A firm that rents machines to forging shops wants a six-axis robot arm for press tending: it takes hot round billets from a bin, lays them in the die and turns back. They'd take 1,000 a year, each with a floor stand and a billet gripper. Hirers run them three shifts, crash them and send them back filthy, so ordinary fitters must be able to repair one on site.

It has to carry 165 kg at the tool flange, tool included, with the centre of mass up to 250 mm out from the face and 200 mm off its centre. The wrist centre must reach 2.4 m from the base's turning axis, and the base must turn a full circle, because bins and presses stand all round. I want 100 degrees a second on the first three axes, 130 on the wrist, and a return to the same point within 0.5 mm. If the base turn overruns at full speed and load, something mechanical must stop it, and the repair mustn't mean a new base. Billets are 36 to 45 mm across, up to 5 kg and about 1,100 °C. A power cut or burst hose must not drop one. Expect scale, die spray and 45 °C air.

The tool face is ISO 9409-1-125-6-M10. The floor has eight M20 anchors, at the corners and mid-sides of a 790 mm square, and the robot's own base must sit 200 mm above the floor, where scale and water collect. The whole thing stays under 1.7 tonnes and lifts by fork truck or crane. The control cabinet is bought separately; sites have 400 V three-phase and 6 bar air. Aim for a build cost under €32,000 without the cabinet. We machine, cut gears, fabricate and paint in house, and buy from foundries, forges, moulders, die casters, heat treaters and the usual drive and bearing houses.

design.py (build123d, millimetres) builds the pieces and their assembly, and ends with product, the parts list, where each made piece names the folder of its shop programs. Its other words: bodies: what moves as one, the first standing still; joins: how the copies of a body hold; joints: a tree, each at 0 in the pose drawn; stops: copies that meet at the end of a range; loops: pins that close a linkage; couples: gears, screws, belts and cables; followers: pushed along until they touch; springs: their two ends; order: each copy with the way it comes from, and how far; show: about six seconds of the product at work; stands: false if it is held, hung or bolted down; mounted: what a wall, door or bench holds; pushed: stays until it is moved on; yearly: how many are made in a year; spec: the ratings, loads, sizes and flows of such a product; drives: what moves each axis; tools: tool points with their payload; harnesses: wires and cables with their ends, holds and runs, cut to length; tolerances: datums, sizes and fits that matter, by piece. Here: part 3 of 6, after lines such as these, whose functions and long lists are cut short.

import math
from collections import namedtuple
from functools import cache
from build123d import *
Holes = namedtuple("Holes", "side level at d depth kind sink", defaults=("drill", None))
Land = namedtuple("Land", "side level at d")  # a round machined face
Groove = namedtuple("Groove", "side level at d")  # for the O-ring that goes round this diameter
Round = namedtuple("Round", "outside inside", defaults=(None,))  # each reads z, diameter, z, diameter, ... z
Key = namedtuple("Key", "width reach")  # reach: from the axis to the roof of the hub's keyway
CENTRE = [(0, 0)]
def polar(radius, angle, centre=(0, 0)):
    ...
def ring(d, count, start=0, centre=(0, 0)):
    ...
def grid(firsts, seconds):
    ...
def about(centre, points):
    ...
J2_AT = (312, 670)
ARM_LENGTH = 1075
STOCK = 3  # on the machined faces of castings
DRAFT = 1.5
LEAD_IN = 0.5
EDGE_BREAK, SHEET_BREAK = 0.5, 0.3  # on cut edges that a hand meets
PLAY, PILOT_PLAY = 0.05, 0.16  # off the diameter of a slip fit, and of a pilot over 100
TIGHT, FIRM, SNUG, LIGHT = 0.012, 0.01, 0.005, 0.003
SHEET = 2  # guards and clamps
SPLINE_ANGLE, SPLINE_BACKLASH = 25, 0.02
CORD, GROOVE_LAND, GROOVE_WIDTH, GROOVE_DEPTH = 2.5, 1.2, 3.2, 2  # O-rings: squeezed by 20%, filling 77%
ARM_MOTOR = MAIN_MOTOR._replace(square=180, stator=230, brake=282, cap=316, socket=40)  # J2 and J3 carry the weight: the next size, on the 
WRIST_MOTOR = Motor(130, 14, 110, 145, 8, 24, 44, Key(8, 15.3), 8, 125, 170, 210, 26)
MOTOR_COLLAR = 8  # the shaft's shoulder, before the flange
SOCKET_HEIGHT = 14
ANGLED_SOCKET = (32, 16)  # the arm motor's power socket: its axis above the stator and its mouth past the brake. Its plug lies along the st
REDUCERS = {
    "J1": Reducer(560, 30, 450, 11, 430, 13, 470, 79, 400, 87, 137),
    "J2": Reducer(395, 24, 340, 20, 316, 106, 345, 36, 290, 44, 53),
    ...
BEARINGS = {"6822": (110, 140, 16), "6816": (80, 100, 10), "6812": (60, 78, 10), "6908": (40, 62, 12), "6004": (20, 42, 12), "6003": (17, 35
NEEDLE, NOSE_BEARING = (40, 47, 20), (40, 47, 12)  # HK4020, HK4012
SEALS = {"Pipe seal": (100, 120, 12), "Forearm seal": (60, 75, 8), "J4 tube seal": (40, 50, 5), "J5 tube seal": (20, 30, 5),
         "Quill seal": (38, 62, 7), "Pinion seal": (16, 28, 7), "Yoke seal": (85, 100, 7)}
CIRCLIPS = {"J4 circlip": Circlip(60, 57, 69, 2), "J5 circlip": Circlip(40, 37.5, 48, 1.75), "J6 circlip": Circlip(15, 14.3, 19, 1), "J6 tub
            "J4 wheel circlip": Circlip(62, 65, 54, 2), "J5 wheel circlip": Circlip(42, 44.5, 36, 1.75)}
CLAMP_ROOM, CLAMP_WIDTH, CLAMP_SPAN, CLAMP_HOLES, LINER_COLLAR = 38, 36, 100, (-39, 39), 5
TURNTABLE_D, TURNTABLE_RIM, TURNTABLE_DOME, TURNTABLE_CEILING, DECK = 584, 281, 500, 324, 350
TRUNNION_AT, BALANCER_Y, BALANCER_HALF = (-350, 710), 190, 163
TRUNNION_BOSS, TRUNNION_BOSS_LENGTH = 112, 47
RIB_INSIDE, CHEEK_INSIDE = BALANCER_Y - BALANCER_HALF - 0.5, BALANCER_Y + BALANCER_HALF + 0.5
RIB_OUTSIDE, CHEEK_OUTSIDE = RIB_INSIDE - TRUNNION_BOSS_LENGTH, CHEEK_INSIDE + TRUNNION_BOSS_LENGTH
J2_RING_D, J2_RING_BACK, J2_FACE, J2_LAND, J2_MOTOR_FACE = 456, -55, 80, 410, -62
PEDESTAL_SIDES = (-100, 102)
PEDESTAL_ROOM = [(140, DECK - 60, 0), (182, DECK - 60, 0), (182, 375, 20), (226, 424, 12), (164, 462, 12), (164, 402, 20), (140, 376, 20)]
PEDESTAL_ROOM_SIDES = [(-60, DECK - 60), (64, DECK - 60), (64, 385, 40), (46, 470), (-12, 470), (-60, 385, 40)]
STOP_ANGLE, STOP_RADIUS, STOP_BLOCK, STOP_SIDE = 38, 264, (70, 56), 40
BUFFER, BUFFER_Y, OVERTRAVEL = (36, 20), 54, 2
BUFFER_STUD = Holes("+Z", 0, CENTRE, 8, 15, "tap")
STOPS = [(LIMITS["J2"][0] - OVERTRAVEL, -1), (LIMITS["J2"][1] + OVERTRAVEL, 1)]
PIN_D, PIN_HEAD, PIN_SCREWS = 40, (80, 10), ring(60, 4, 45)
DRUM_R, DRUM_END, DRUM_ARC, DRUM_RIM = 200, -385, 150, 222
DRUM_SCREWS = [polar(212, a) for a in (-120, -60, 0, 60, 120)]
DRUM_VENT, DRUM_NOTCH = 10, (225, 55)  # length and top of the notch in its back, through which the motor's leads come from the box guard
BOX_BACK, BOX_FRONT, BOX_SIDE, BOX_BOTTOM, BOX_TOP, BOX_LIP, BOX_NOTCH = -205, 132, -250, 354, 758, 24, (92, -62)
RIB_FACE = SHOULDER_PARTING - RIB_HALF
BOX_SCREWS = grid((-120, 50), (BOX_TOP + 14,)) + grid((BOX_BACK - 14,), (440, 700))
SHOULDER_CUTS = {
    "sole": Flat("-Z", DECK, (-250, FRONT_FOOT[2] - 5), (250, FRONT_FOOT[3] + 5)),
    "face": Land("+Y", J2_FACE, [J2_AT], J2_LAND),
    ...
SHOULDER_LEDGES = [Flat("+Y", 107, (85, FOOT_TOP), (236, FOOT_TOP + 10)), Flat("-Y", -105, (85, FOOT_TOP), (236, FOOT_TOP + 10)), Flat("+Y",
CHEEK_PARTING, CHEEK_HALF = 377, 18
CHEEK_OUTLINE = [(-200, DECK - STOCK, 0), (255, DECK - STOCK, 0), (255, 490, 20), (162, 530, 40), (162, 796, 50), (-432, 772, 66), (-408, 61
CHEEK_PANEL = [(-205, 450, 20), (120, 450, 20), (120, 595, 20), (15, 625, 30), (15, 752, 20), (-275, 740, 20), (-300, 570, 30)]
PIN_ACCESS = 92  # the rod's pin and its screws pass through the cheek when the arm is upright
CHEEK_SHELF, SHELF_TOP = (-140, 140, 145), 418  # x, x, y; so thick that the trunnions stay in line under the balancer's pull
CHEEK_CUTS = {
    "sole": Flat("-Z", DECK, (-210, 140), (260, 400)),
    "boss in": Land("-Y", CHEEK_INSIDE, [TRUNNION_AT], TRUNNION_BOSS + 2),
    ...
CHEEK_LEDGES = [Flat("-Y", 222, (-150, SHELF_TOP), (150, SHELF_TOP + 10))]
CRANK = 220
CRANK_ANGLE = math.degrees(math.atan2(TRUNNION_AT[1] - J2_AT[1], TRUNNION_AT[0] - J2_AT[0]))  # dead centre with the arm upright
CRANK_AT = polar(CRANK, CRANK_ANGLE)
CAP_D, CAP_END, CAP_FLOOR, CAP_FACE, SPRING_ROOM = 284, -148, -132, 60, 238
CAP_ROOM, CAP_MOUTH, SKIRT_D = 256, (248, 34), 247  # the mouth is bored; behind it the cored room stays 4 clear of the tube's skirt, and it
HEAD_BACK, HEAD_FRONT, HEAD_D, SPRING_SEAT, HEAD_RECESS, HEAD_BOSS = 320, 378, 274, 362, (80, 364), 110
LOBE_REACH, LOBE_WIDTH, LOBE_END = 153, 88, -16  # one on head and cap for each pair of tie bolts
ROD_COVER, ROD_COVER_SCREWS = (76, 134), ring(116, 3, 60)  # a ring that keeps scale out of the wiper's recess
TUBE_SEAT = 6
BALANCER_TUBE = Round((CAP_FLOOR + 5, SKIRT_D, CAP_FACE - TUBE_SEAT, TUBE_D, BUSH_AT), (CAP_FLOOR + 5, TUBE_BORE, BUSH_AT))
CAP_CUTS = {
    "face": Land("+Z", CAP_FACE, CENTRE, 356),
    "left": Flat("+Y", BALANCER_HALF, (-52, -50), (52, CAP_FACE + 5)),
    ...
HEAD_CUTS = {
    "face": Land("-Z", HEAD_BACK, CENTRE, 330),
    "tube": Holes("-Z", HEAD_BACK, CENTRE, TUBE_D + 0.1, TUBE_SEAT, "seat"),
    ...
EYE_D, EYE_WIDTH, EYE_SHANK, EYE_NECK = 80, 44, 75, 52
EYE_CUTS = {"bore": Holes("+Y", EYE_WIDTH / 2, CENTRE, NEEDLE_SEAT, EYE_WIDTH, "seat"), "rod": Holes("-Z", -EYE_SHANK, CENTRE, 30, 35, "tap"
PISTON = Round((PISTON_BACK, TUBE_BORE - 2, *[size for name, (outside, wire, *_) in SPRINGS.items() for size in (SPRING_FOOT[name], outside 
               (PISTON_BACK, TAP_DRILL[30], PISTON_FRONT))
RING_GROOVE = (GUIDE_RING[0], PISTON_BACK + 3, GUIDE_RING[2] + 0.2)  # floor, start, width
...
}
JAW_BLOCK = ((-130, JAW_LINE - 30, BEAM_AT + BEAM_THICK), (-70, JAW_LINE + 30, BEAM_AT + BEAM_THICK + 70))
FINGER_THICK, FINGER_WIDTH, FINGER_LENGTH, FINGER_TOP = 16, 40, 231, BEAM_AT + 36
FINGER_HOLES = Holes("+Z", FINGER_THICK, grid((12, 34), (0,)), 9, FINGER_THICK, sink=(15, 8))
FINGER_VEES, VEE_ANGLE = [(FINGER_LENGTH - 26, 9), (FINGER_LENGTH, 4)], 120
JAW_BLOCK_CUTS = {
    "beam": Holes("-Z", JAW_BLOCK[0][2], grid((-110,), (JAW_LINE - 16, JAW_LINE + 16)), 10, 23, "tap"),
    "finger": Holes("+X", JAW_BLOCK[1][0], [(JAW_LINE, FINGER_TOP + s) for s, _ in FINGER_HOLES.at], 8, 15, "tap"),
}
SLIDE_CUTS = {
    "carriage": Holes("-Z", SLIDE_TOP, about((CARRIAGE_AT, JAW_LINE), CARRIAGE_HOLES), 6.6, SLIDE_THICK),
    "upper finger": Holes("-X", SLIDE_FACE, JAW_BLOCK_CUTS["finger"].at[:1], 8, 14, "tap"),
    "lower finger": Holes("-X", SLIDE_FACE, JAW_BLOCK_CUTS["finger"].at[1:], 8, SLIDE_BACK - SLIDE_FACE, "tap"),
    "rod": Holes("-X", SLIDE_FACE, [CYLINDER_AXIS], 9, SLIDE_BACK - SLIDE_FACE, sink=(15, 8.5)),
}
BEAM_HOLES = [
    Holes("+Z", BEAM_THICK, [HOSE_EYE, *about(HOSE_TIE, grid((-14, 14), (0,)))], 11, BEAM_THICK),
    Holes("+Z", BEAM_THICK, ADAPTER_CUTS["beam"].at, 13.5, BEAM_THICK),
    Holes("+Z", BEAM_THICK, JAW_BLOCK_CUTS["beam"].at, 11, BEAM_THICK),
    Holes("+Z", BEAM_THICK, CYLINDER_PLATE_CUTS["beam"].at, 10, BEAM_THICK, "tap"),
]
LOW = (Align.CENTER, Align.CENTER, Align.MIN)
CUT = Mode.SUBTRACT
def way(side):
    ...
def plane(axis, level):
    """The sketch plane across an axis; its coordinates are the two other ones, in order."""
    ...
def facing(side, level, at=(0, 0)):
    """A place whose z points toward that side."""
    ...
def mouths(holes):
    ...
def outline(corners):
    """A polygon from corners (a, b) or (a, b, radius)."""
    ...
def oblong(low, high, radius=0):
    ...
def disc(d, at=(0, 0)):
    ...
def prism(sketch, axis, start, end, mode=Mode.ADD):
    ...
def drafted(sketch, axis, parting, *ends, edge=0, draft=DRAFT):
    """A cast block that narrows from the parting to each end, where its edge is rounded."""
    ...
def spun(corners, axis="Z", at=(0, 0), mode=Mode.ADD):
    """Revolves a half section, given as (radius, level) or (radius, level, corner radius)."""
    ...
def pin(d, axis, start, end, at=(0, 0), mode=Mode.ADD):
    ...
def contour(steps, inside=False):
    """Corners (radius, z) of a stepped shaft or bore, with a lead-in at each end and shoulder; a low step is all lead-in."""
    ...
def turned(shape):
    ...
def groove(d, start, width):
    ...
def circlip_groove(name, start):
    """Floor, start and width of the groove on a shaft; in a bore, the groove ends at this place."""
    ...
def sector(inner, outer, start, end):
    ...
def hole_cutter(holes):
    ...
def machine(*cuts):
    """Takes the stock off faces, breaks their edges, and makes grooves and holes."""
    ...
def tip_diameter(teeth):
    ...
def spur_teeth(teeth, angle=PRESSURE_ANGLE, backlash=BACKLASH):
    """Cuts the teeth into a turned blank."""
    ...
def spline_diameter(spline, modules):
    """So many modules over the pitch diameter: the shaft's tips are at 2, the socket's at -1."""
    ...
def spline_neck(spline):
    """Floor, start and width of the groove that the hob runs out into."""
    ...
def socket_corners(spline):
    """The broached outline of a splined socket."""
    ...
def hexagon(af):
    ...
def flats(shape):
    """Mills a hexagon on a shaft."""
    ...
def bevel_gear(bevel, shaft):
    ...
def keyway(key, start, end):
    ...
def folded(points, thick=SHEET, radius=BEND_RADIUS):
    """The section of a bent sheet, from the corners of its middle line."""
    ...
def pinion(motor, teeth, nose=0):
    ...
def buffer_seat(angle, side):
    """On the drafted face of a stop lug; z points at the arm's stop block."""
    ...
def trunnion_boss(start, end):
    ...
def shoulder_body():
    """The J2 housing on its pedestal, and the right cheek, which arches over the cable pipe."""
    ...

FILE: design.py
@cache
def shoulder_room():
    """The room of the J2 reducer, open at both ends."""
    seat, bore = REDUCERS["J2"].pilot / 2 - STOCK, ARM_MOTOR.pilot / 2 - STOCK
    with BuildPart() as room:
        spun([(0, -120), (bore, -120), (bore, -36), (207, -36, 15), (207, 46, 12), (seat, 46, 4), (seat, 140), (0, 140)], "Y", J2_AT)
    return room.part


@cache
def pedestal_room():
    """Open only toward the deck."""
    with BuildPart() as room:
        prism(outline(PEDESTAL_ROOM), "Y", *PEDESTAL_SIDES)
        prism(outline(PEDESTAL_ROOM_SIDES), "X", 0, J2_AT[0], Mode.INTERSECT)
        fillet(room.edges(Select.NEW).filter_by_position(Axis.Z, DECK - 50, J2_AT[1]), 8)
    return room.part


def ledges(cuts):
    """The top of a foot flange is side-milled for the bolts' heads."""
    for cut in cuts:
        prism(oblong(cut.low, cut.high), "Y", cut.level, cut.level + way(cut.side).Y * 90, CUT)


def make_shoulder():
    with BuildPart() as shoulder:
        add(shoulder_body())
        add([shoulder_room(), pedestal_room()], mode=CUT)
        ledges(SHOULDER_LEDGES)
        machine(*SHOULDER_CUTS.values())
        add([buffer_seat(*stop) * hole_cutter(BUFFER_STUD) for stop in STOPS], mode=CUT)
    return shoulder.part


@cache
def cheek_casting():
    mid = CHEEK_PARTING
    with BuildPart() as cheek:
        add(drafted(outline(CHEEK_OUTLINE), "Y", mid, mid - CHEEK_HALF, mid + CHEEK_HALF, edge=5))
        add(drafted(oblong((CHEEK_SHELF[0], DECK - STOCK - 2.5), (CHEEK_SHELF[1], SHELF_TOP + STOCK + 4), 8), "Y", mid, CHEEK_SHELF[2], draft=1))
        trunnion_boss(CHEEK_INSIDE, CHEEK_OUTSIDE)
        fillet(cheek.edges(Select.NEW), 4)
        for side in (-1, 1):
            add(drafted(outline(CHEEK_PANEL), "Y", mid + side * (CHEEK_HALF + 1), mid + side * 8, edge=4, draft=15), mode=CUT)
            add(drafted(disc(PIN_ACCESS + 2, *about(J2_AT, [CRANK_AT])), "Y", mid + side * (CHEEK_HALF + 1), mid, draft=3), mode=CUT)
    return cheek.part


def make_cheek():
    with BuildPart() as cheek:
        add(cheek_casting())
        ledges(CHEEK_LEDGES)
        machine(*CHEEK_CUTS.values())
    return cheek.part


def flanged_pin(length):
    return Round((-length, PIN_D - 0.02, 0, *PIN_HEAD))


TRUNNION_PIN, ROD_PIN = flanged_pin(TRUNNION_BOSS_LENGTH + NEEDLE[2] + 2), flanged_pin(FORK[1] - FORK[0])
PIN_HOLES = Holes("+Z", PIN_HEAD[1], PIN_SCREWS, 6.6, PIN_HEAD[1], sink=(11, 4))


def make_trunnion_pin():
    with BuildPart() as trunnion:
        turned(TRUNNION_PIN)
        machine(PIN_HOLES)
    return trunnion.part


def make_rod_pin():
    with BuildPart() as crank_pin:
        turned(ROD_PIN)
        machine(PIN_HOLES)
    return crank_pin.part


# ================================================================ guards on the shoulder
HALF = SHEET / 2
BOX_SECTION = [(BOX_SIDE + HALF, BOX_BOTTOM), (BOX_SIDE + HALF, BOX_TOP - HALF), (RIB_FACE - HALF, BOX_TOP - HALF), (RIB_FACE - HALF, BOX_TOP + BOX_LIP)]
BOX_BACK_SECTION = [(BOX_BACK - HALF, BOX_SIDE), (BOX_BACK - HALF, RIB_FACE - HALF), (BOX_BACK - BOX_LIP - SHEET, RIB_FACE - HALF)]
BOX_HOLES, BOX_BACK_HOLES = (Holes("+Y", RIB_FACE, at, 7, SHEET) for at in (BOX_SCREWS[:2], BOX_SCREWS[2:]))


def make_box_guard():
    with BuildPart() as guard:
        prism(folded(BOX_SECTION), "X", BOX_BACK, BOX_FRONT)
        prism(oblong(BOX_NOTCH, (BOX_FRONT, 0)), "Z", BOX_TOP - 10, BOX_TOP + BOX_LIP, CUT)
        machine(BOX_HOLES)
    return guard.part


def make_box_back():
    with BuildPart() as back:
        prism(folded(BOX_BACK_SECTION), "Z", BOX_BOTTOM, BOX_TOP)
        machine(BOX_BACK_HOLES)
    return back.part


DRUM_LENGTH, DRUM_CHORD = J2_RING_BACK - DRUM_END - 2 * SHEET, polar(DRUM_R - SHEET, DRUM_ARC)

def make_drum_shell():
    with BuildPart() as shell:
        prism(sector(DRUM_R - SHEET, DRUM_R, -DRUM_ARC, DRUM_ARC), "Z", 0, DRUM_LENGTH)
    return shell.part


def drum_end_outline():
    with BuildSketch(mode=Mode.PRIVATE) as sketch:
        with BuildLine():
            arc = CenterArc((0, 0), DRUM_R, -DRUM_ARC, 2 * DRUM_ARC)
            Line(arc @ 0, arc @ 1)
        make_face()
    return sketch.sketch


def make_drum_end():
    with BuildPart() as end:
        with BuildSketch():
            add(drum_end_outline())
            Circle(DRUM_VENT / 2, mode=CUT)
        extrude(amount=SHEET)
        chamfer(end.faces().sort_by(Axis.Z)[-1].outer_wire().edges(), SHEET_BREAK)
    return end.part


def make_drum_back():
    half, (notch, top) = DRUM_CHORD[1], DRUM_NOTCH
    with BuildPart() as back:
        prism(outline([(half, 0), (half, DRUM_LENGTH), (-half, DRUM_LENGTH), (-half, notch), (top, notch, 20), (top, 0)]), "Z", 0, SHEET)
    return back.part


def make_drum_rim():
    with BuildPart() as rim:
        prism(sector(DRUM_R - 6, DRUM_RIM, -DRUM_ARC, DRUM_ARC), "Z", 0, SHEET)
        machine(Holes("+Z", SHEET, DRUM_SCREWS, 7, SHEET))
    return rim.part


# ================================================================ balancer
def lobes():
    return [Rot(0, 0, angle) * oblong((-LOBE_REACH, -LOBE_WIDTH / 2), (LOBE_REACH, LOBE_WIDTH / 2), 10) for angle in (45, -45)]


@cache
def cap_body():
    r, top = CAP_D / 2, CAP_FACE + STOCK
    with BuildPart() as cap:
        spun([(0, CAP_END), (r - 18, CAP_END, 10), (r - 4, CAP_END + 14, 10), (r, top), (0, top)])
        add([drafted(pair, "Z", top, LOBE_END, edge=5, draft=1) for pair in lobes()])
        fillet([edge for edge in cap.edges(Select.NEW) if edge.center().Z < CAP_FACE], 3)
        with BuildPart():  # the pads of the trunnion bearings
            prism(outline([(-46, top), (-43, -43, 40), (43, -43, 40), (46, top)]), "Y", -180, 180)
            prism(outline([(-BALANCER_HALF - 5, top), (-BALANCER_HALF - 2, -50), (BALANCER_HALF + 2, -50), (BALANCER_HALF + 5, top)]), "X", -50, 50, Mode.INTERSECT)
        fillet(cap.edges(Select.NEW), 8)
    return cap.part


@cache
def cap_room():
    r, mouth, neck = CAP_ROOM / 2, CAP_MOUTH[0] / 2 - STOCK, CAP_FACE - TUBE_SEAT - CAP_MOUTH[1]
    with BuildPart() as room:
        spun([(0, CAP_FLOOR), (r, CAP_FLOOR, 3), (r, neck - 3, 5), (mouth, neck + 7, 5), (mouth, CAP_FACE + STOCK), (0, CAP_FACE + STOCK)])
    return room.part


def make_balancer_cap():
    with BuildPart() as cap:
        add(cap_body())
        add(cap_room(), mode=CUT)
        machine(*CAP_CUTS.values())
    return cap.part


@cache
def head_body():
    with BuildSketch(mode=Mode.PRIVATE) as face:
        Circle(HEAD_D / 2)
        add(lobes())
        fillet([corner for corner in face.vertices() if math.isclose(corner.center().length, HEAD_D / 2) and abs(corner.Y) > 1], 10)
    with BuildPart() as head:
        add(drafted(face.sketch, "Z", HEAD_BACK - STOCK, HEAD_FRONT, edge=3, draft=1))
        spun([(0, HEAD_FRONT), (HEAD_RECESS[0] / 2 + 8, HEAD_FRONT), (HEAD_RECESS[0] / 2, HEAD_RECESS[1], 5), (0, HEAD_RECESS[1])], mode=CUT)
    return head.part


@cache
def head_room():
    back = HEAD_BACK - STOCK
    with BuildPart() as room:  # the springs' seat
        spun([(HEAD_BOSS / 2 - 1.5, back), (SPRING_ROOM / 2 + 1.5, back), (SPRING_ROOM / 2, SPRING_SEAT, 2), (HEAD_BOSS / 2, SPRING_SEAT, 2)])
    return room.part


def make_balancer_head():
    with BuildPart() as head:
        add(head_body())
        add(head_room(), mode=CUT)
        machine(*HEAD_CUTS.values())
    return head.part


def make_rod_cover():
    with BuildPart() as cover:
        with BuildSketch():
            Circle(ROD_COVER[1] / 2)
            Circle(ROD_COVER[0] / 2, mode=CUT)
        extrude(amount=SHEET)
        machine(Holes("+Z", SHEET, ROD_COVER_SCREWS, 5.5, SHEET))
    return cover.part


def make_balancer_tube():
    with BuildPart() as tube:
        turned(BALANCER_TUBE)
    return tube.part


def make_piston():
    with BuildPart() as piston:
        turned(Round(PISTON.outside))
        groove(*RING_GROOVE)
        machine(PISTON_THREAD)
    return piston.part


def make_balancer_rod():
    with BuildPart() as rod:
        turned(ROD)
        for z in (ROD.outside[2] - ROD_RELIEF[1], ROD.outside[4]):
            groove(ROD_RELIEF[0], z, ROD_RELIEF[1])
    return rod.part


def eye_outline():
    with BuildSketch(mode=Mode.PRIVATE) as sketch:
        Circle(EYE_D / 2)
        Rectangle(EYE_NECK, EYE_SHANK, align=(Align.CENTER, Align.MAX))
        fillet(sketch.vertices().group_by(Axis.Y)[1], 12)
    return sketch.sketch


def make_rod_eye():
    with BuildPart() as eye:
        prism(eye_outline(), "Y", -EYE_WIDTH / 2, EYE_WIDTH / 2)
        machine(*EYE_CUTS.values())
    return eye.part


# ================================================================ lower arm
def arm_shank(hollow=False):
    """The bowed box section between the hubs; its front and back lean in from the parting."""
    lean, sections = math.tan(math.radians(2)), []
    for (z, back, front, inner, outer), swell in zip(ARM_ROWS, ARM_SWELL):
        wall, r = (ARM_WALL + swell, ARM_CORNER - ARM_WALL) if hollow else (0, ARM_CORNER)
        back, front, inner, outer = back + wall, front - wall, inner + wall, outer - wall
        a, b = lean * (ARM_PARTING - inner), lean * (outer - ARM_PARTING)
        sections.append(plane("Z", z) * outline([(front, ARM_PARTING), (front - b, outer, r), (back + b, outer, r), (back, ARM_PARTING), (back + a, inner, r), (front - a, inner, r)]))
    with BuildPart(mode=Mode.PRIVATE) as shank:
        loft(sections)
    return shank.part


def hub_pockets(joint):
    """Three pockets for the carrier's bolts, between three ribs."""
    z, r, _, _ = HUBS[joint]
    with BuildSketch(mode=Mode.PRIVATE) as pockets:
        Circle(r - HUB_RIM)
        Circle(HUB_BOSS, mode=CUT)
        with PolarLocations(r / 2, 3, 0):
            Rectangle(r, HUB_RIB - 6, mode=CUT)
        fillet(pockets.vertices(), 18)
    return [Pos(0, z) * Rot(0, 0, 60) * face for face in pockets.faces()]


def ledge_outline():
    """At the parting, where it is wider by its draft."""
    with BuildSketch(mode=Mode.PRIVATE) as ledge:
        add(sector(J3_STOP_RADII[0] - 1, J3_STOP_RADII[1] + 1, LEDGE_ANGLES[0] - 0.3, LEDGE_ANGLES[1] + 0.3))
        fillet(ledge.vertices(), LEDGE_CORNER)
    return ledge.sketch


@cache
def arm_body():
    mid = ARM_PARTING
    with BuildPart() as arm:
        add(arm_shank())
        for joint, (z, r, seat, outer) in HUBS.items():
            face, land = seat - 4 - STOCK, REDUCERS[joint].carrier / 2 + 14
            spun([(0, face), (land, face), (land + 2, face + 5), (r - (mid - face) / 45, face + 5, 5), (r, mid), (r - 1.5, outer, 8), (0, outer)], "Y", (0, z))
            fillet(arm.edges(Select.NEW), 20)
        with BuildSketch(mode=Mode.PRIVATE) as fork:  # for the balancer's rod
            with Locations(Rot(0, 0, CRANK_ANGLE) * Pos(CRANK - 30, 0)):
                SlotCenterToCenter(60, FORK_D)
        add(drafted(fork.sketch, "Y", mid, FORK[0], FORK[1] + STOCK))
        fillet(arm.edges(Select.NEW), 3)
        block = oblong((-STOP_BLOCK[0] / 2 - 4, STOP_RADIUS - STOP_BLOCK[1] / 2 - 4), (STOP_BLOCK[0] / 2 + 4, STOP_RADIUS + STOP_BLOCK[1] / 2 + 4), 12)
        add(drafted(Rot(0, 0, -STOP_ANGLE) * block, "Y", mid, STOP_SIDE, mid + 12, edge=4, draft=1))
        add(drafted(oblong(*INNER_PAD, 16), "Y", mid - 30, INNER_PAD_FACE, edge=6))
        fillet(arm.edges(Select.NEW), INNER_PAD_BLEND)
        add(drafted(Pos(0, ARM_LENGTH) * ledge_outline(), "Y", mid, LEDGE_FACE, mid + 12, edge=3, draft=1))
        fillet(arm.edges(Select.NEW), LEDGE_BLEND)
        for z, half in [(z, CLAMP_SPAN / 2) for z in ARM_CLAMPS] + [(COVER_RUN[0] + 18, COVER_SPAN / 2), (COVER_RUN[1] - 18, COVER_SPAN / 2)]:
            add(drafted(oblong((ARM_CABLE_X - half - 3, z - 21), (ARM_CABLE_X + half + 3, z + 21), 8), "Y", 305, ARM_PAD + STOCK, draft=4))
            fillet(arm.edges(Select.NEW), 3)
    return arm.part


@cache
def hub_room(joint):
    """The dish of a hub, its three pockets, and the hollow of its boss."""
    z, r, seat, outer = HUBS[joint]
    with BuildPart() as room:
        spun([(0, seat + HUB_FLOOR), (HUB_BOSS - 24, seat + HUB_FLOOR, 5), (HUB_BOSS - 22, outer - 18), (r - HUB_RIM - 8, outer - 18), (r - HUB_RIM + 2, outer - 1),
              (r - HUB_RIM + 1, outer + 35), (0, outer + 35)], "Y", (0, z))
        for pocket in hub_pockets(joint):
            add(drafted(pocket, "Y", outer + 20, seat + HUB_FLOOR, edge=5))
    return room.part


@cache
def arm_room():
    """The hollow of the shank, and the holes that carry its core."""
    with BuildPart() as room:
        add(arm_shank(hollow=True))
        prism(outline(ARM_HOLLOW), "Y", 0, 400, Mode.INTERSECT)
        (back, low), (front, high) = INNER_PAD
        add(drafted(oblong((back + ARM_WALL + 2, low + ARM_WALL), (front - ARM_WALL - 2, high - ARM_WALL), 16), "Y", ARM_PARTING - 30, INNER_PAD_FACE + ARM_WALL, edge=4))
        for z in CORE_HOLES:
            pin(CORE_HOLE_D, "Y", ARM_PARTING, ARM_PAD + 40, (ARM_CABLE_X, z))
    return room.part


def fork_slot():
    with BuildPart() as slot:
        prism(oblong((FORK_FLOOR - 2 * FORK_D, -2 * FORK_D), (FORK_FLOOR, 2 * FORK_D)), "Y", BALANCER_Y - FORK_GAP / 2, BALANCER_Y + FORK_GAP / 2)
    return slot.part


def make_lower_arm():
    with BuildPart() as arm:
        add(arm_body())
        for room in (hub_room("J2"), hub_room("J3"), arm_room(), fork_slot()):
            add(room, mode=CUT)
        machine(*ARM_CUTS.values())
    return arm.part


def hat(span, width, height):
    return [(-span / 2, HALF), (-width / 2 - HALF, HALF), (-width / 2 - HALF, height + HALF), (width / 2 + HALF, height + HALF), (width / 2 + HALF, HALF), (span / 2, HALF)]


CLAMP_SECTION, COVER_SECTION = hat(CLAMP_SPAN, CLAMP_ROOM, CLAMP_ROOM), hat(COVER_SPAN, COVER_WIDTH - 8, CLAMP_ROOM)
CLAMP_SCREWS, COVER_HOLES = (Holes("+Z", SHEET, at, 7, SHEET) for at in (grid(CLAMP_HOLES, (0,)), COVER_SCREWS))


@cache
def make_cable_clamp():
    with BuildPart() as clamp:
        prism(folded(CLAMP_SECTION), "Y", -CLAMP_WIDTH / 2, CLAMP_WIDTH / 2)
        machine(CLAMP_SCREWS)
    return clamp.part


def make_cable_cover():
    with BuildPart() as cover:
        prism(folded(COVER_SECTION), "Y", *COVER_RUN)
        machine(COVER_HOLES)
    return cover.part


# ================================================================ elbow
def trimmed_disc(d, low, high):
    with BuildSketch(mode=Mode.PRIVATE) as sketch:
        add(disc(d, FOREARM_AXIS))
        add(oblong(low, high), mode=Mode.INTERSECT)
        fillet(sketch.vertices(), 30)
    return sketch.sketch


def hood_tab_seat():
    """On the drafted side of the apron, at the hood's lower front corner; z points out of it."""
    (y, z, _), (top_y, top_z, _) = APRON[0], APRON[-1]
    lean = (y - top_y) / (top_z - z)
    side = y - lean * (HOOD_BOTTOM - z) + (HOOD_FRONT - CASE_PARTING) * math.tan(math.radians(DRAFT))
    return Pos(HOOD_FRONT, side, HOOD_BOTTOM) * Rot(math.degrees(math.atan(lean)), 0, 0) * Rot(0, 0, DRAFT) * facing("-Y", 0)


def elbow_outline(radius):
    """The web, with the drum or its lobes."""
    with BuildSketch(mode=Mode.PRIVATE) as sketch:
        Circle(radius)
        Rectangle(2 * MOUTH_FLAT, 2 * MOUTH_FLAT, mode=Mode.INTERSECT)
        add(outline(ELBOW_WEB))
    return sketch.sketch


@cache
def elbow_body():
    """The gear case with the lobe of the J6 motor, the forearm's round seat and the apron under it; behind them the drum on its web."""
    back, shoulder, (y, z), top = CASE_BACK - STOCK, HOOD_FRONT - SHEET, MOTOR_AT["J6"], J3_FACE + STOCK
    with BuildPart() as body:
        add(drafted(outline(CASE_OUTLINE), "X", CASE_PARTING, back, shoulder, edge=3, draft=1))
        add(drafted(oblong((y - 74, z - 72), (y + 72, z + 72), 24), "X", CASE_PARTING, back, shoulder, edge=3))
        add(drafted(trimmed_disc(*CASE_ROUND), "X", CASE_PARTING, CASE_NOSE, edge=6, draft=1))
        add(drafted(outline(APRON), "X", CASE_PARTING, APRON_FRONT, edge=3))
        spun([(0, CASE_PARTING), (ROOT_D / 2 + 5, CASE_PARTING), (ROOT_D / 2 + 2, CASE_FRONT + STOCK), (0, CASE_FRONT + STOCK)], "X", FOREARM_AXIS)
        with BuildPart():
            add(drafted(elbow_outline(MOUTH_R), "Y", DRUM_PARTING, ELBOW_END, draft=DRUM_DRAFT))
            spun(LOBE_RAMP, "Y", mode=Mode.INTERSECT)
            add(drafted(elbow_outline(ELBOW_R), "Y", DRUM_PARTING, ELBOW_END, draft=DRUM_DRAFT))
            add(drafted(elbow_outline(MOUTH_R), "Y", DRUM_PARTING, top, draft=DRUM_DRAFT))
            add(drafted(outline(ELBOW_GUSSET), "Y", DRUM_PARTING, ELBOW_END, CASE_SIDE, draft=DRUM_DRAFT))
        fillet(body.edges(Select.NEW).group_by(Axis.Y)[0].filter_by_position(Axis.X, 0, CASE_PARTING - 1), DRUM_BLEND)
        spun([(0, J3_MOTOR_FACE - STOCK), (J3_MOTOR_BOSS / 2 - 1, J3_MOTOR_FACE - STOCK), (J3_MOTOR_BOSS / 2, ELBOW_END), (0, ELBOW_END)], "Y")
        for pocket in WEB_POCKETS:
            add(drafted(outline(pocket), "Y", ELBOW_END - DRUM_BLEND - 2, WEB_FLOOR, edge=5, draft=1), mode=CUT)
    return body.part


@cache
def elbow_room():
    (bore, start), (seat, end) = DRUM_NECKS
    r = ELBOW_R - ELBOW_WALL
    with BuildPart() as room:
        spun([(0, start), (bore, start), (bore, DRUM_FLOOR), (r - 1, DRUM_FLOOR, 10), (r, 142), (seat, 146), (seat, end), (0, end)], "Y")
    return room.part


@cache
def case_room():
    back, front = CASE_ROOM_SPAN
    with BuildPart() as room:
        prism(trimmed_disc(*CASE_ROOM), "X", back, front)
        fillet(room.edges().filter_by(Plane.YZ), 6)
        pin(ROOT_PILOT - 2 * STOCK, "X", 200, CASE_FRONT + 50, FOREARM_AXIS)
        add(drafted(disc(CASE_WELL[0], FOREARM_AXIS), "X", back + 1, CASE_WELL[1], edge=3, draft=10))
        for joint, at in MOTOR_AT.items():
            pin(WRIST_MOTOR.pilot - 2 * STOCK, "X", CASE_BACK - 45, back + 8, at)
            pin(tip_diameter(PINION_TEETH[joint]) + 10, "X", CASE_BACK, CASE_BACK + PINION_TEETH[joint].end + 4, at)
        pin(NOSE_BOSS, "X", NOSE_SEAT - STOCK, front + 10, MOTOR_AT["J4"], CUT)
    return room.part


def make_elbow_housing():
    with BuildPart() as housing:
        add(elbow_body())
        add([elbow_room(), case_room()], mode=CUT)
        machine(*ELBOW_CUTS.values(), *CASE_CUTS.values())
        chamfer(housing.faces().filter_by(Plane.XZ).sort_by(Axis.Y)[-1].outer_wire().edges(), EDGE_BREAK)
        add(hood_tab_seat() * mouths(HOOD_TAB_THREAD)[0] * hole_cutter(HOOD_TAB_THREAD), mode=CUT)
    return housing.part


def j3_buffer_seat(side):
    """On an end of the J3 stop; z points at the arm's ledge."""
    return Rot(0, 0, side * J3_STOP_HALF) * facing("+Y" if side > 0 else "-Y", -side * BUFFER[1], (J3_STOP_R, J3_STOP_THICK - BUFFER[0] / 2))


def make_j3_stop():
    with BuildPart() as stop:
        prism(sector(*J3_STOP_RADII, -J3_STOP_HALF, J3_STOP_HALF), "Z", 0, J3_STOP_THICK)
        with Locations(j3_buffer_seat(-1), j3_buffer_seat(1)):
            Box(100, 100, 50, align=LOW, mode=CUT)
        machine(J3_STOP_BOLTS)
        add([j3_buffer_seat(side) * hole_cutter(BUFFER_STUD) for side in (-1, 1)], mode=CUT)
    return stop.part


HOOD_TOP = CASE_TOP + HALF
HOOD_HOLES = Holes("+Z", CASE_TOP + SHEET, HOOD_TOP_SCREWS, 7, SHEET)
HOOD_SECTION = [(HOOD_LEFT - HALF, HOOD_LIP), (HOOD_LEFT - HALF, HOOD_TOP), (HOOD_EAVE, HOOD_TOP), (HOOD_RIGHT + HALF, HOOD_KNEE), (HOOD_RIGHT + HALF, HOOD_BOTTOM)]
HOOD_EDGE = [(HOOD_EAVE - HALF, HOOD_TOP + HALF, 5), (HOOD_RIGHT, HOOD_KNEE, 5), (HOOD_RIGHT, HOOD_BOTTOM)]
HOOD_BACK_OUTLINE = [*HOOD_EDGE, (HOOD_LEFT, HOOD_BOTTOM, 10), (HOOD_LEFT, HOOD_TOP + HALF, 5)]
HOOD_SLOT = ((24, -98), (68, -90))


def make_hood():
    with BuildPart() as hood:
        prism(folded(HOOD_SECTION), "X", HOOD_BACK + SHEET, HOOD_FRONT - SHEET)
        for z in (HOOD_BOTTOM, HOOD_LIP):
            chamfer(hood.edges().filter_by(Axis.X).filter_by_position(Axis.Z, z - HALF, z + HALF), SHEET_BREAK)
        prism(oblong(*HOOD_SLOT), "Y", HOOD_RIGHT, HOOD_RIGHT + SHEET, CUT)
        machine(HOOD_HOLES)
    return hood.part


def make_hood_back():
    with BuildPart() as back:
        prism(outline(HOOD_BACK_OUTLINE), "Z", 0, SHEET)
        chamfer(back.edges().filter_by(Plane.XY), SHEET_BREAK)
    return back.part


def hood_front_outline():
    low, high = ((hood_tab_seat() * Pos(0, along, 0.3)).position for along in (0, HOOD_TAB[1]))
    return outline([*HOOD_EDGE, (low.Y, HOOD_BOTTOM), (high.Y, high.Z), (high.Y - 6, high.Z + 6, 4), (-149, 118, 0), (-168, HOOD_TOP + HALF)])


def make_hood_front():
    with BuildPart() as front:
        prism(hood_front_outline(), "Z", 0, SHEET)
        chamfer(front.edges().filter_by(Plane.XY), SHEET_BREAK)
        machine(Holes("+Z", SHEET, HOOD_FRONT_SCREWS, 7, SHEET))
    return front.part


def make_hood_tab():
    length, height = HOOD_TAB
    with BuildPart() as tab:
        prism(outline([(0, 0), (length, 0, 6), (length, height, 6), (0, height)]), "Z", 0, SHEET)
        machine(Holes("+Z", SHEET, HOOD_TAB_THREAD.at, 7, SHEET))
    return tab.part


BRACKET_SECTION = [(CASE_SIDE + BRACKET_THICK / 2, BRACKET_TOP - BRACKET_DROP), (CASE_SIDE + BRACKET_THICK / 2, BRACKET_TOP - BRACKET_THICK / 2),
                   (BRACKET_REACH, BRACKET_TOP - BRACKET_THICK / 2), (BRACKET_REACH, BRACKET_TOP + BRACKET_LIP)]
BRACKET_HOLES = Holes("-Y", CASE_SIDE, BRACKET_SCREWS, 7, BRACKET_THICK)
BRACKET_THREADS = Holes("+Z", BRACKET_TOP, about(BRACKET_CLAMP, grid(CLAMP_HOLES, (0,))), 6, BRACKET_THICK, "tap")


def make_cable_bracket():
    with BuildPart() as bracket:
        prism(folded(BRACKET_SECTION, BRACKET_THICK, BRACKET_THICK), "X", *BRACKET_RUN)
        machine(BRACKET_HOLES, BRACKET_THREADS)
    return bracket.part


def make_j4_pinion():
    return pinion(WRIST_MOTOR, PINION_TEETH["J4"], PINION_NOSE)


def make_j5_pinion():
    return pinion(WRIST_MOTOR, PINION_TEETH["J5"])


def make_j6_pinion():
    return pinion(WRIST_MOTOR, PINION_TEETH["J6"])


INNER_TUBE = {"J4": TUBES["J5"], "J5": TUBES["J6"]}


def bearing_front(tube):
    return tube.bearing_at + BEARINGS[tube.bearing][2]


def wheel_blank(joint):
    """Teeth, a hub, and a nose that touches the inner ring of the bearing ahead; the next tube's bearing sits in its back, on a land."""
    teeth, tube, inner = WHEEL_TEETH[joint], TUBES[joint], INNER_TUBE.get(joint)
    front, hub, (nose, nose_length), back, seat = tube.bearing_at, tube.seat + 20, WHEEL_NOSE[joint], teeth.start, ()
    if inner:
        d = BEARINGS[inner.bearing][1]
        back, seat = min(back, inner.bearing_at - 5), (d - SNUG, bearing_front(inner), d - 6, tube.start - 0.5)
    outside = (*(back, hub) * (back < teeth.start), teeth.start, tip_diameter(teeth) - PLAY, teeth.end, hub, front - nose_length, nose, front)
    relief = () if inner else (front - nose_length, tube.seat + 0.6)  # the thinnest nose is kept out of the press fit
    return Round(outside, (back, *seat, round(tube.seat + tube.fit - tube.grip, 3), *relief, front))


def wheel_grooves(joint):
    """One for the circlip behind the bearing, and one before it, that the grinding wheel and the keyway's tool run out into."""
    inner = INNER_TUBE[joint]
    return circlip_groove(f"{joint} wheel circlip", inner.bearing_at), (BEARINGS[inner.bearing][1] + 3.5, bearing_front(inner) - 2, 2)


def keyway_start(joint):
    return bearing_front(INNER_TUBE[joint]) if joint in INNER_TUBE else WHEEL_TEETH[joint].start


def wheel_key(joint):
    return Key(TUBES[joint].key[0], TUBES[joint].seat / 2 + KEY_RISE + 0.2)


def wheel_screw(joint):
    return Holes("-X", -TUBES[joint].seat / 2 - 10, [(0, TUBES[joint].screw)], 6, 10.3, "tap")


def dog_hole(tube):
    return Holes("-X", -tube.seat / 2, [(0, tube.screw)], 4.1, 2.5)


def wheel(joint):
    blank = wheel_blank(joint)
    with BuildPart() as gear:
        turned(blank)
        spur_teeth(WHEEL_TEETH[joint])
        keyway(wheel_key(joint), keyway_start(joint), blank.inside[-1])
        if joint in INNER_TUBE:
            for d, start, width in wheel_grooves(joint):
                pin(d, "Z", start, start + width, mode=CUT)
            machine(wheel_screw(joint))
    return gear.part


def make_j4_wheel():
    return wheel("J4")


def make_j5_wheel():
    return wheel("J5")


def make_j6_wheel():
    return wheel("J6")


def key_middle(tube):
    return tube.bearing_at - 2 - tube.key[2] / 2


def key_outline(tube):
    width, _, length = tube.key
    with BuildSketch(mode=Mode.PRIVATE) as sketch:
        with Locations((0, key_middle(tube))):
            SlotOverall(length, width, rotation=90)
    return sketch.sketch


def key_floor(tube):
    return tube.seat / 2 + KEY_RISE - tube.key[1]


def socket_groove(tube):
    """Floor, start and width of the broach's run-out."""
    return spline_diameter(tube.spline, 2.4) + 0.8, tube.end - tube.spline.end - CHIP_ROOM, CHIP_ROOM


def socket_bore(tube):
    """Corners of the socket before it is broached, from its mouth inward."""
    r, floor = spline_diameter(tube.spline, -1) / 2, socket_groove(tube)[1]
    return [(r + SOCKET_MOUTH, tube.end), (r, tube.end - SOCKET_MOUTH), (r, floor), (tube.bore / 2, floor)]


def seal_bore(tube):
    """Corners of the seat of the seal that runs on the next tube, from the back inward."""
    _, d, width = SEALS[tube.seal]
    return [(d / 2 + LEAD_IN, tube.start), (d / 2, tube.start + LEAD_IN), (d / 2, tube.start + width), (tube.bore / 2, tube.start + width)]


def tube_grooves(tube):
    """For the circlip before the bearing and, on the tube without a set screw, the one behind the wheel."""
    behind = WHEEL_TEETH["J6"].start - CIRCLIPS[tube.circlip].thick
    return [circlip_groove(tube.circlip, z) for z in (bearing_front(tube), behind)[:1 if tube.screw else 2]]

def drive_tube(tube):
    seat, back = (tube.seat + tube.fit) / 2, seal_bore(tube) if tube.seal else [(tube.bore / 2, tube.start)]
    run_out, floor, width = socket_groove(tube)
    with BuildPart() as shaft:
        spun([*back[::-1], (seat - LEAD_IN, tube.start), (seat, tube.start + LEAD_IN), (seat, tube.seat_end), (tube.d / 2, tube.seat_end),
              (tube.d / 2, tube.end - 1), (tube.d / 2 - 1, tube.end), *socket_bore(tube)])
        for sizes in tube_grooves(tube):
            groove(*sizes)
        if tube is TUBES["J4"]:
            groove(2 * seat, TIP_TRACK, tube.end - TIP_TRACK)
        if tube.screw:
            machine(dog_hole(tube))
        prism(key_outline(tube), "X", key_floor(tube), tube.d, CUT)
        pin(run_out, "Z", floor, floor + width, mode=CUT)
        prism(outline(socket_corners(tube.spline)), "Z", floor + width, tube.end, CUT)
    return shaft.part


def make_steady_ring():
    with BuildPart() as steady:
        turned(STEADY_RING)
    return steady.part


def make_j4_tube():
    return drive_tube(TUBES["J4"])


def make_j5_tube():
    return drive_tube(TUBES["J5"])


def make_j6_tube():
    return drive_tube(TUBES["J6"])


# ================================================================ forearm
@cache
def forearm_body():
    root, tip = ROOT_D / 2, TIP_D / 2
    with BuildPart() as body:
        spun([(0, ROOT_END - STOCK), (ROOT_PILOT / 2 + STOCK, ROOT_END - STOCK), (ROOT_PILOT / 2 + STOCK, CASE_FRONT - STOCK), (root, CASE_FRONT - STOCK), (root, ROOT_FRONT + 2, 4),
              *TRUMPET, (FOREARM_R, TIP_BACK - 45, 100), (FOREARM_R + 6.5, TIP_BACK - 7), (tip, TIP_BACK - 2, 4), (tip, J4_FACE + STOCK), (0, J4_FACE + STOCK)])
        across, along, top = FOREARM_PAD
        for z in FOREARM_PADS:
            add(drafted(oblong((top - 25, z - along / 2), (top, z + along / 2), 5), "X", 0, -across / 2, across / 2, edge=3, draft=1))
    return body.part


@cache
def forearm_room():
    r, neck, mouth, (back, front) = FOREARM_R - FOREARM_WALL, SEALS["Forearm seal"][1] / 2 - STOCK, REDUCERS["J4"].pilot / 2 - STOCK, TIP_WALL
    with BuildPart() as room:
        spun([(0, ROOT_END - 70), (neck, ROOT_END - 70), (neck, ROOT_WALL), (94, ROOT_WALL, 12), (92, 305, 20), (r + 2, 348, 100), (r, 430), (r, back, 15), (neck, back),
              (neck, front + STOCK), (mouth, front + STOCK, 3), (mouth, J4_FACE + 80), (0, J4_FACE + 80)])
    return room.part


FOREARM_COLLARS = [(ROOT_FRONT, 1, 111), (TIP_BACK, -1, 90.5)]  # under the bolts' washers: z, the way it looks, inner radius


def make_forearm():
    pilot = (ROOT_PILOT - PILOT_PLAY) / 2
    with BuildPart() as forearm:
        add(forearm_body())
        add(forearm_room(), mode=CUT)
        spun([(0, 240), (0, ROOT_END), (pilot - LEAD_IN, ROOT_END), (pilot, ROOT_END + LEAD_IN), (pilot, CASE_FRONT), (150, CASE_FRONT), (150, 240)], mode=CUT)
        for z, side, r in FOREARM_COLLARS:
            spun([(r, z), (150, z), (150, z + side * 3 * STOCK), (r, z + side * 3 * STOCK)], mode=CUT)
        machine(Land("+Z", J4_FACE, CENTRE, TIP_D + 4), *FOREARM_CUTS.values())
    return forearm.part


# ================================================================ wrist
@cache
def wrist_body():
    """Ring, waisted neck, and the bulb that flares into the seat of the J5 reducer."""
    ring_r, flange, boss = WRIST_RING_D / 2, J5_FLANGE_D / 2, SEALS["Yoke seal"][0] / 2 + STOCK
    seam, floor = WRIST_SEAM
    with BuildPart() as body:
        for x, wide, high in NECK_ROWS:
            with BuildSketch(plane("X", x)):
                Ellipse(wide + 0.5, high)
        loft()
        spun([(0, WRIST_BACK - STOCK), (ring_r, WRIST_BACK - STOCK), (ring_r, seam - 5, 2), (floor, seam - 2.5, 2), (floor, seam + 2.5, 2), (ring_r - 5, seam + 4, 1.5),
              (ring_r - 5, WRIST_RING_FRONT, 2), (0, WRIST_RING_FRONT + 5)], "X")
        fillet(body.edges(Select.NEW), 8)
        spun([(0, GEAR_FLOOR - STOCK), (boss, GEAR_FLOOR - STOCK), (boss, -63), (BULB_R - 6, -61, 5), (BULB_R, -5, 100), (BULB_R + 8, 26, 30), (flange - 8, 42, 10),
              (flange, 44, 4), (flange, J5_FACE + STOCK), (0, J5_FACE + STOCK)], "Y")
        fillet(body.edges(Select.NEW), 12)
        (back, _), (front, _) = NECK_PAD
        with BuildPart():
            add(drafted(oblong((back, -24), (front, 24), 6), "Z", 30, 80, draft=2))
            prism(outline([(back, 0), *NECK_PAD, (front, 0)]), "Y", -30, 30, Mode.INTERSECT)
    return body.part


@cache
def wrist_room():
    with BuildPart() as room:
        spun([(0, WRIST_BACK - 60), (49, WRIST_BACK - 60), (49, -QUILL_SEAT - STOCK), (38, -QUILL_SEAT - STOCK), (38, -206), (48, -204), (43, -160), (42, -130), (42, -10), (0, -10)], "X")
        spun([(0, -130), (26, -130), (26, -34), (44, -30, 6), (47, 26, 10), (63, 43), (79.5, 54), (79.5, 120), (0, 120)], "Y")
    return room.part


def make_wrist_body():
    journals = contour((GEAR_FLOOR, BEARINGS["6816"][0] + TIGHT, GEAR_FLOOR + BEARINGS["6816"][2], SEALS["Yoke seal"][0], SEAL_TRACK_END, 100, 0))[:6]
    with BuildPart() as wrist:
        add(wrist_body())
        add(wrist_room(), mode=CUT)
        machine(*WRIST_CUTS.values())
        spun([*journals, (50, SEAL_TRACK_END), (50, GEAR_FLOOR)], "Y", mode=CUT)
    return wrist.part


def stadium(radius):
    with BuildSketch(mode=Mode.PRIVATE) as sketch:
        with Locations((CROSS_CENTRES / 2, 0)):
            SlotCenterToCenter(CROSS_CENTRES, 2 * radius)
    return sketch.sketch


@cache
def yoke_body():
    """Gear case, the barrel of the J6 pinion, the dished seat of the J6 reducer, and the bridge to the left plate."""
    r, front, rim = J6_HOUSING_D / 2, J6_FACE + STOCK, GEAR_CASE_OUT - STOCK
    with BuildPart() as body:
        prism(stadium(GEAR_CASE_R), "Y", rim - 2, GEAR_CASE_IN)
        prism(outline([(rim, -80), (GEAR_CASE_IN - 2, -80), (GEAR_CASE_IN, 0), (GEAR_CASE_IN - 2, 80), (rim, 80), (rim - 1.6, 0)]), "X", -100, 200, Mode.INTERSECT)
        with BuildPart():
            spun([(0, 108), (58, 110, 10), (r, 139, 6), (r, front + STOCK), (0, front + STOCK)], "X")
            add(drafted(oblong(BRIDGE_AT, (front + 8, PLATE_IN + STOCK + 1)), "Z", 0, -PLATE_HALF, PLATE_HALF, edge=4, draft=1))
            prism(outline([(0, -100), (front, -100), (front + 2, 0), (front, 100), (0, 100)]), "Y", -110, 110, Mode.INTERSECT)
        spun([(0, -75), (YOKE_BOSS_R + 6, -75), (YOKE_BOSS_R + 5, -60), (YOKE_BOSS_R, -40), (YOKE_BOSS_R, 30, YOKE_BOSS_R - 1), (0, 30)], "Y", (CROSS_CENTRES, 0))
    return body.part


@cache
def yoke_room():
    with BuildPart() as room:
        prism(stadium(GEAR_ROOM_R), "Y", GEAR_CASE_OUT - 45, GEAR_ROOM_IN)
        fillet(room.edges().group_by(Axis.Y)[-1], 4)
        pin(94, "Y", GEAR_ROOM_IN - 10, GEAR_CASE_IN + 25)
        pin(52, "Y", GEAR_ROOM_IN - 10, 6, (CROSS_CENTRES, 0))
        spun([(0, 116), (30, 116, 3), (34, 128), (53, 138, 4), (53, 145), (60, 151), (60, 205), (0, 205)], "X")
    return room.part


def make_yoke():
    with BuildPart() as yoke:
        add(yoke_body())
        add(yoke_room(), mode=CUT)
        machine(*YOKE_CUTS.values())
    return yoke.part


@cache
def plate_casting():
    with BuildPart() as plate:  # bolted to the yoke, so that it can take the reducer's pilot
        with BuildSketch(mode=Mode.PRIVATE) as side:
            with BuildLine():
                touch = math.degrees(math.atan2(PLATE_HALF, J6_FACE) + math.acos(PLATE_D / 2 / math.hypot(J6_FACE, PLATE_HALF)))
                arc = CenterArc((0, 0), PLATE_D / 2, touch, 360 - 2 * touch)
                Polyline(arc @ 1, (J6_FACE, -PLATE_HALF), (J6_FACE, PLATE_HALF), arc @ 0)
            make_face()
            fillet(side.vertices().group_by(Axis.X)[-1], 10)
        add(drafted(side.sketch, "Y", PLATE_IN - STOCK, PLATE_OUT, edge=7, draft=2))
    return plate.part


def make_yoke_plate():
    with BuildPart() as plate:
        add(plate_casting())
        machine(*PLATE_CUTS.values())
    return plate.part


def make_wrist_cover():
    at, deep = COVER_SEAM
    with BuildPart() as cover:
        prism(stadium(GEAR_CASE_R), "Z", 0, WRIST_COVER)
        chamfer(cover.edges().group_by(Axis.Z)[-1], 1)
        prism(outline(about((at, WRIST_COVER), [(-deep, 0), (0, -deep), (deep, 0)])), "Y", -GEAR_CASE_R, GEAR_CASE_R, CUT)
        machine(*WRIST_COVER_CUTS.values())
    return cover.part


def make_cover_gasket():
    with BuildPart() as gasket:
        prism(stadium(GASKET_R[1]), "Z", 0, GASKET)
        prism(stadium(GASKET_R[0]), "Z", 0, GASKET, CUT)
        machine(WRIST_COVER_CUTS["screws"])
    return gasket.part


def make_quill():
    with BuildPart() as quill:
        turned(QUILL)
        groove(ring_bore(QUILL_RING), QUILL_GROOVE, GROOVE_WIDTH)
        machine(QUILL_SCREWS)
    return quill.part


@cache
def make_cartridge():
    with BuildPart() as sleeve:
        turned(CARTRIDGE)
        machine(CARTRIDGE_SCREWS)
    return sleeve.part


@cache
def make_spacer():
    with BuildPart() as spacer:
        turned(SPACER)
    return spacer.part


@cache
def make_cross_shaft():
    with BuildPart() as shaft:
        bevel_gear(SMALL_BEVEL, CROSS_SHAFT)
        flats(CROSS_HEXAGON)
        groove(CROSS_RELIEF[0], CROSS_HEXAGON.end, CROSS_RELIEF[1])
    return shaft.part


CROSS_GEAR = Round((CARTRIDGE_END, 26, CROSS_TEETH.start, tip_diameter(CROSS_TEETH) - PLAY, CROSS_TEETH.end), (CARTRIDGE_END, CROSS_HEXAGON.af, CROSS_TEETH.end))


@cache
def make_cross_gear():
    with BuildPart() as gear:
        turned(CROSS_GEAR)
        spur_teeth(CROSS_TEETH)
        prism(hexagon(CROSS_HEXAGON.af + 0.01), "Z", CROSS_HEXAGON.start, CROSS_TEETH.end, CUT)
    return gear.part


def pinion_groove(joint):
    """The circlip bears on its rear flank."""
    return circlip_groove(f"{joint} circlip", PINION_CIRCLIPS[joint] - 0.1)


def bevel_pinion(joint, bevel, shaft, tail):
    with BuildPart() as gear:
        bevel_gear(bevel, shaft)
        for sizes in (spline_neck(tail), pinion_groove(joint), *PINION_RELIEFS[joint]):
            groove(*sizes)
        spur_teeth(tail, SPLINE_ANGLE, SPLINE_BACKLASH)
    return gear.part


def make_j5_bevel_pinion():
    return bevel_pinion("J5", LARGE_BEVEL, J5_PINION, J5_TAIL)


def make_j6_bevel_pinion():
    return bevel_pinion("J6", SMALL_BEVEL, J6_PINION, J6_TAIL)


def bevel_wheel(bevel, hub, key):
    with BuildPart() as gear:
        bevel_gear(bevel, hub)
        keyway(key, bevel.dish, hub.outside[-1])
    return gear.part


def make_j5_bevel_wheel():
    return bevel_wheel(*BEVEL_WHEELS["J5"])


def make_j6_bevel_wheel():
    return bevel_wheel(*BEVEL_WHEELS["J6"])


def make_tool_flange():
    with BuildPart() as flange:
        turned(TOOL_FLANGE)
        machine(*FLANGE_CUTS.values())
    return flange.part


# ================================================================ gripper
def make_gripper_adapter():
    with BuildPart() as adapter:
        turned(ADAPTER)
        machine(*ADAPTER_CUTS.values())
    return adapter.part


def make_gripper_beam():
    with BuildPart() as beam:
        prism(outline(BEAM), "Z", 0, BEAM_THICK)
        chamfer(beam.edges().filter_by(Plane.XY), EDGE_BREAK)
        machine(*BEAM_HOLES)
    return beam.part


def make_cylinder_plate():
    with BuildPart() as plate:
        prism(oblong(*CYLINDER_PLATE, 4), "Z", BEAM_AT - CYLINDER_PLATE_THICK, BEAM_AT)
        machine(*CYLINDER_PLATE_CUTS.values())
    return plate.part


def make_cylinder_post():
    with BuildPart() as post:
        prism(oblong(*POST, 2), "X", CYLINDER_BACK, CYLINDER_BACK + POST_THICK)
        machine(*POST_CUTS.values())
    return post.part


def make_heat_shield():
    with BuildPart() as shield:
        prism(oblong(*SHIELD, 6), "Z", 0, SHEET)
        machine(Holes("+Z", SHEET, POST_CUTS["shield"].at, 5.5, SHEET))
    return shield.part


SLIDE = [(SLIDE_FACE, SLIDE_TOP, 1), (SLIDE_END, SLIDE_TOP, 1), (SLIDE_END, SLIDE_TOP + SLIDE_THICK, 2), (SLIDE_BACK, SLIDE_TOP + SLIDE_THICK, 5.5),
         (SLIDE_BACK, CYLINDER_AXIS[1] + 14, 2), (SLIDE_FACE, CYLINDER_AXIS[1] + 14, 2)]
SLIDE_SIDES = (JAW_LINE + CARRIAGE[1] / 2, JAW_LINE - CARRIAGE[1] / 2)


def make_jaw_slide():
    with BuildPart() as slide:
        prism(outline(SLIDE), "Y", *SLIDE_SIDES)
        machine(*SLIDE_CUTS.values())
    return slide.part


def make_jaw_block():
    low, high = JAW_BLOCK
    with BuildPart() as block:
        prism(oblong(low[:2], high[:2], 3), "Z", low[2], high[2])
        machine(*JAW_BLOCK_CUTS.values())
    return block.part


FINGER = [(0, -FINGER_WIDTH / 2, 3), (70, -FINGER_WIDTH / 2, 0), (FINGER_LENGTH, -12, 5), (FINGER_LENGTH, 12, 5), (70, FINGER_WIDTH / 2, 0), (0, FINGER_WIDTH / 2, 3)]


@cache
def make_finger():
    with BuildPart() as finger:
        prism(outline(FINGER), "Z", 0, FINGER_THICK)
        for at, deep in FINGER_VEES:
            half = deep * math.tan(math.radians(VEE_ANGLE / 2))
            prism(outline([(at - half, FINGER_THICK), (at, FINGER_THICK - deep), (at + half, FINGER_THICK)]), "Y", -FINGER_WIDTH, FINGER_WIDTH, CUT)
        machine(FINGER_HOLES)
    return finger.part


# ================================================================ bought parts
def octagon(af, radius=4):
    return outline([(*polar(af / 2 / math.cos(math.pi / 8), 22.5 + 45 * k), radius) for k in range(8)])


def socket_places(motor):
    """The power and encoder sockets: (x and z of the mouth, diameter, way out)."""
    half = motor.square / 2
    straight = (half + SOCKET_HEIGHT, -(motor.stator + motor.brake) / 2, motor.socket, (1, 0, 0))
    angled = (half + ANGLED_SOCKET[0], ANGLED_SOCKET[1] - motor.stator, motor.socket, (0, 0, 1))
    return [angled if motor == ARM_MOTOR else straight, (half, -(motor.brake + motor.cap) / 2 + 2, 16, (1, 0, 0))]


def rotor_bores(motor):
    return motor.shaft / 2 + 3, motor.square / 4


@cache
def motor_stator(motor):
    """The flange's face is z = 0 and the shaft points along +z."""
    (journal, core), half = rotor_bores(motor), motor.square / 2
    with BuildPart() as stator:
        prism(oblong((-half, -half), (half, half), 8), "Z", -motor.flange, 0)
        prism(octagon(motor.square - 1), "Z", -motor.stator, -motor.flange)
        spun([(0, 0), ((motor.pilot - PILOT_PLAY) / 2, 0), ((motor.pilot - PILOT_PLAY) / 2, 4), (motor.pilot / 2 - 1, 5), (0, 5)])
        pin(2 * journal + 0.1, "Z", -motor.flange, 5, mode=CUT)
        pin(2 * core + 1, "Z", -motor.stator, -motor.flange, mode=CUT)
        machine(Holes("+Z", 0, ring(motor.circle, 4, 45), motor.screw * 1.125, motor.flange))
        machine(Groove("+Z", 0, CENTRE, motor.pilot))
    return stator.part


@cache
def motor_rotor(motor):
    (journal, core), r = rotor_bores(motor), motor.shaft / 2 - 0.01
    with BuildPart() as rotor:
        spun([(0, -motor.brake - 12), (journal, -motor.brake - 12), (journal, 0.1 - motor.stator), (core, 0.1 - motor.stator), (core, -motor.flange - 0.1), (journal, -motor.flange - 0.1),
              (journal, MOTOR_COLLAR), (r, MOTOR_COLLAR), (r, motor.length - 1), (r - 1, motor.length), (0, motor.length)])
        prism(oblong((0, 0.01 - motor.key.width / 2), (motor.key.reach - 0.3, motor.key.width / 2 - 0.01)), "Z", MOTOR_COLLAR + 3, motor.length - 3)
        pin(motor.thread, "Z", motor.length - 28, motor.length, mode=CUT)
    return rotor.part


@cache
def motor_brake(motor):
    x, z, d, _ = socket_places(motor)[0]
    middle, half = -(motor.stator + motor.brake) / 2, d / 2 + 4
    foot = oblong((-half, middle - half), (half, middle + half), 3)
    with BuildPart() as brake:
        prism(octagon(motor.square - 3), "Z", -motor.brake, -motor.stator)
        if motor == ARM_MOTOR:
            prism(foot, "X", 0, x + half)
            pin(d, "Z", middle, z, (x, 0))
        else:
            prism(foot, "X", 0, x - 10)
            pin(d, "X", 0, x, (0, z))
        pin(2 * rotor_bores(motor)[0] + 0.1, "Z", -motor.brake, -motor.stator, mode=CUT)
    return brake.part
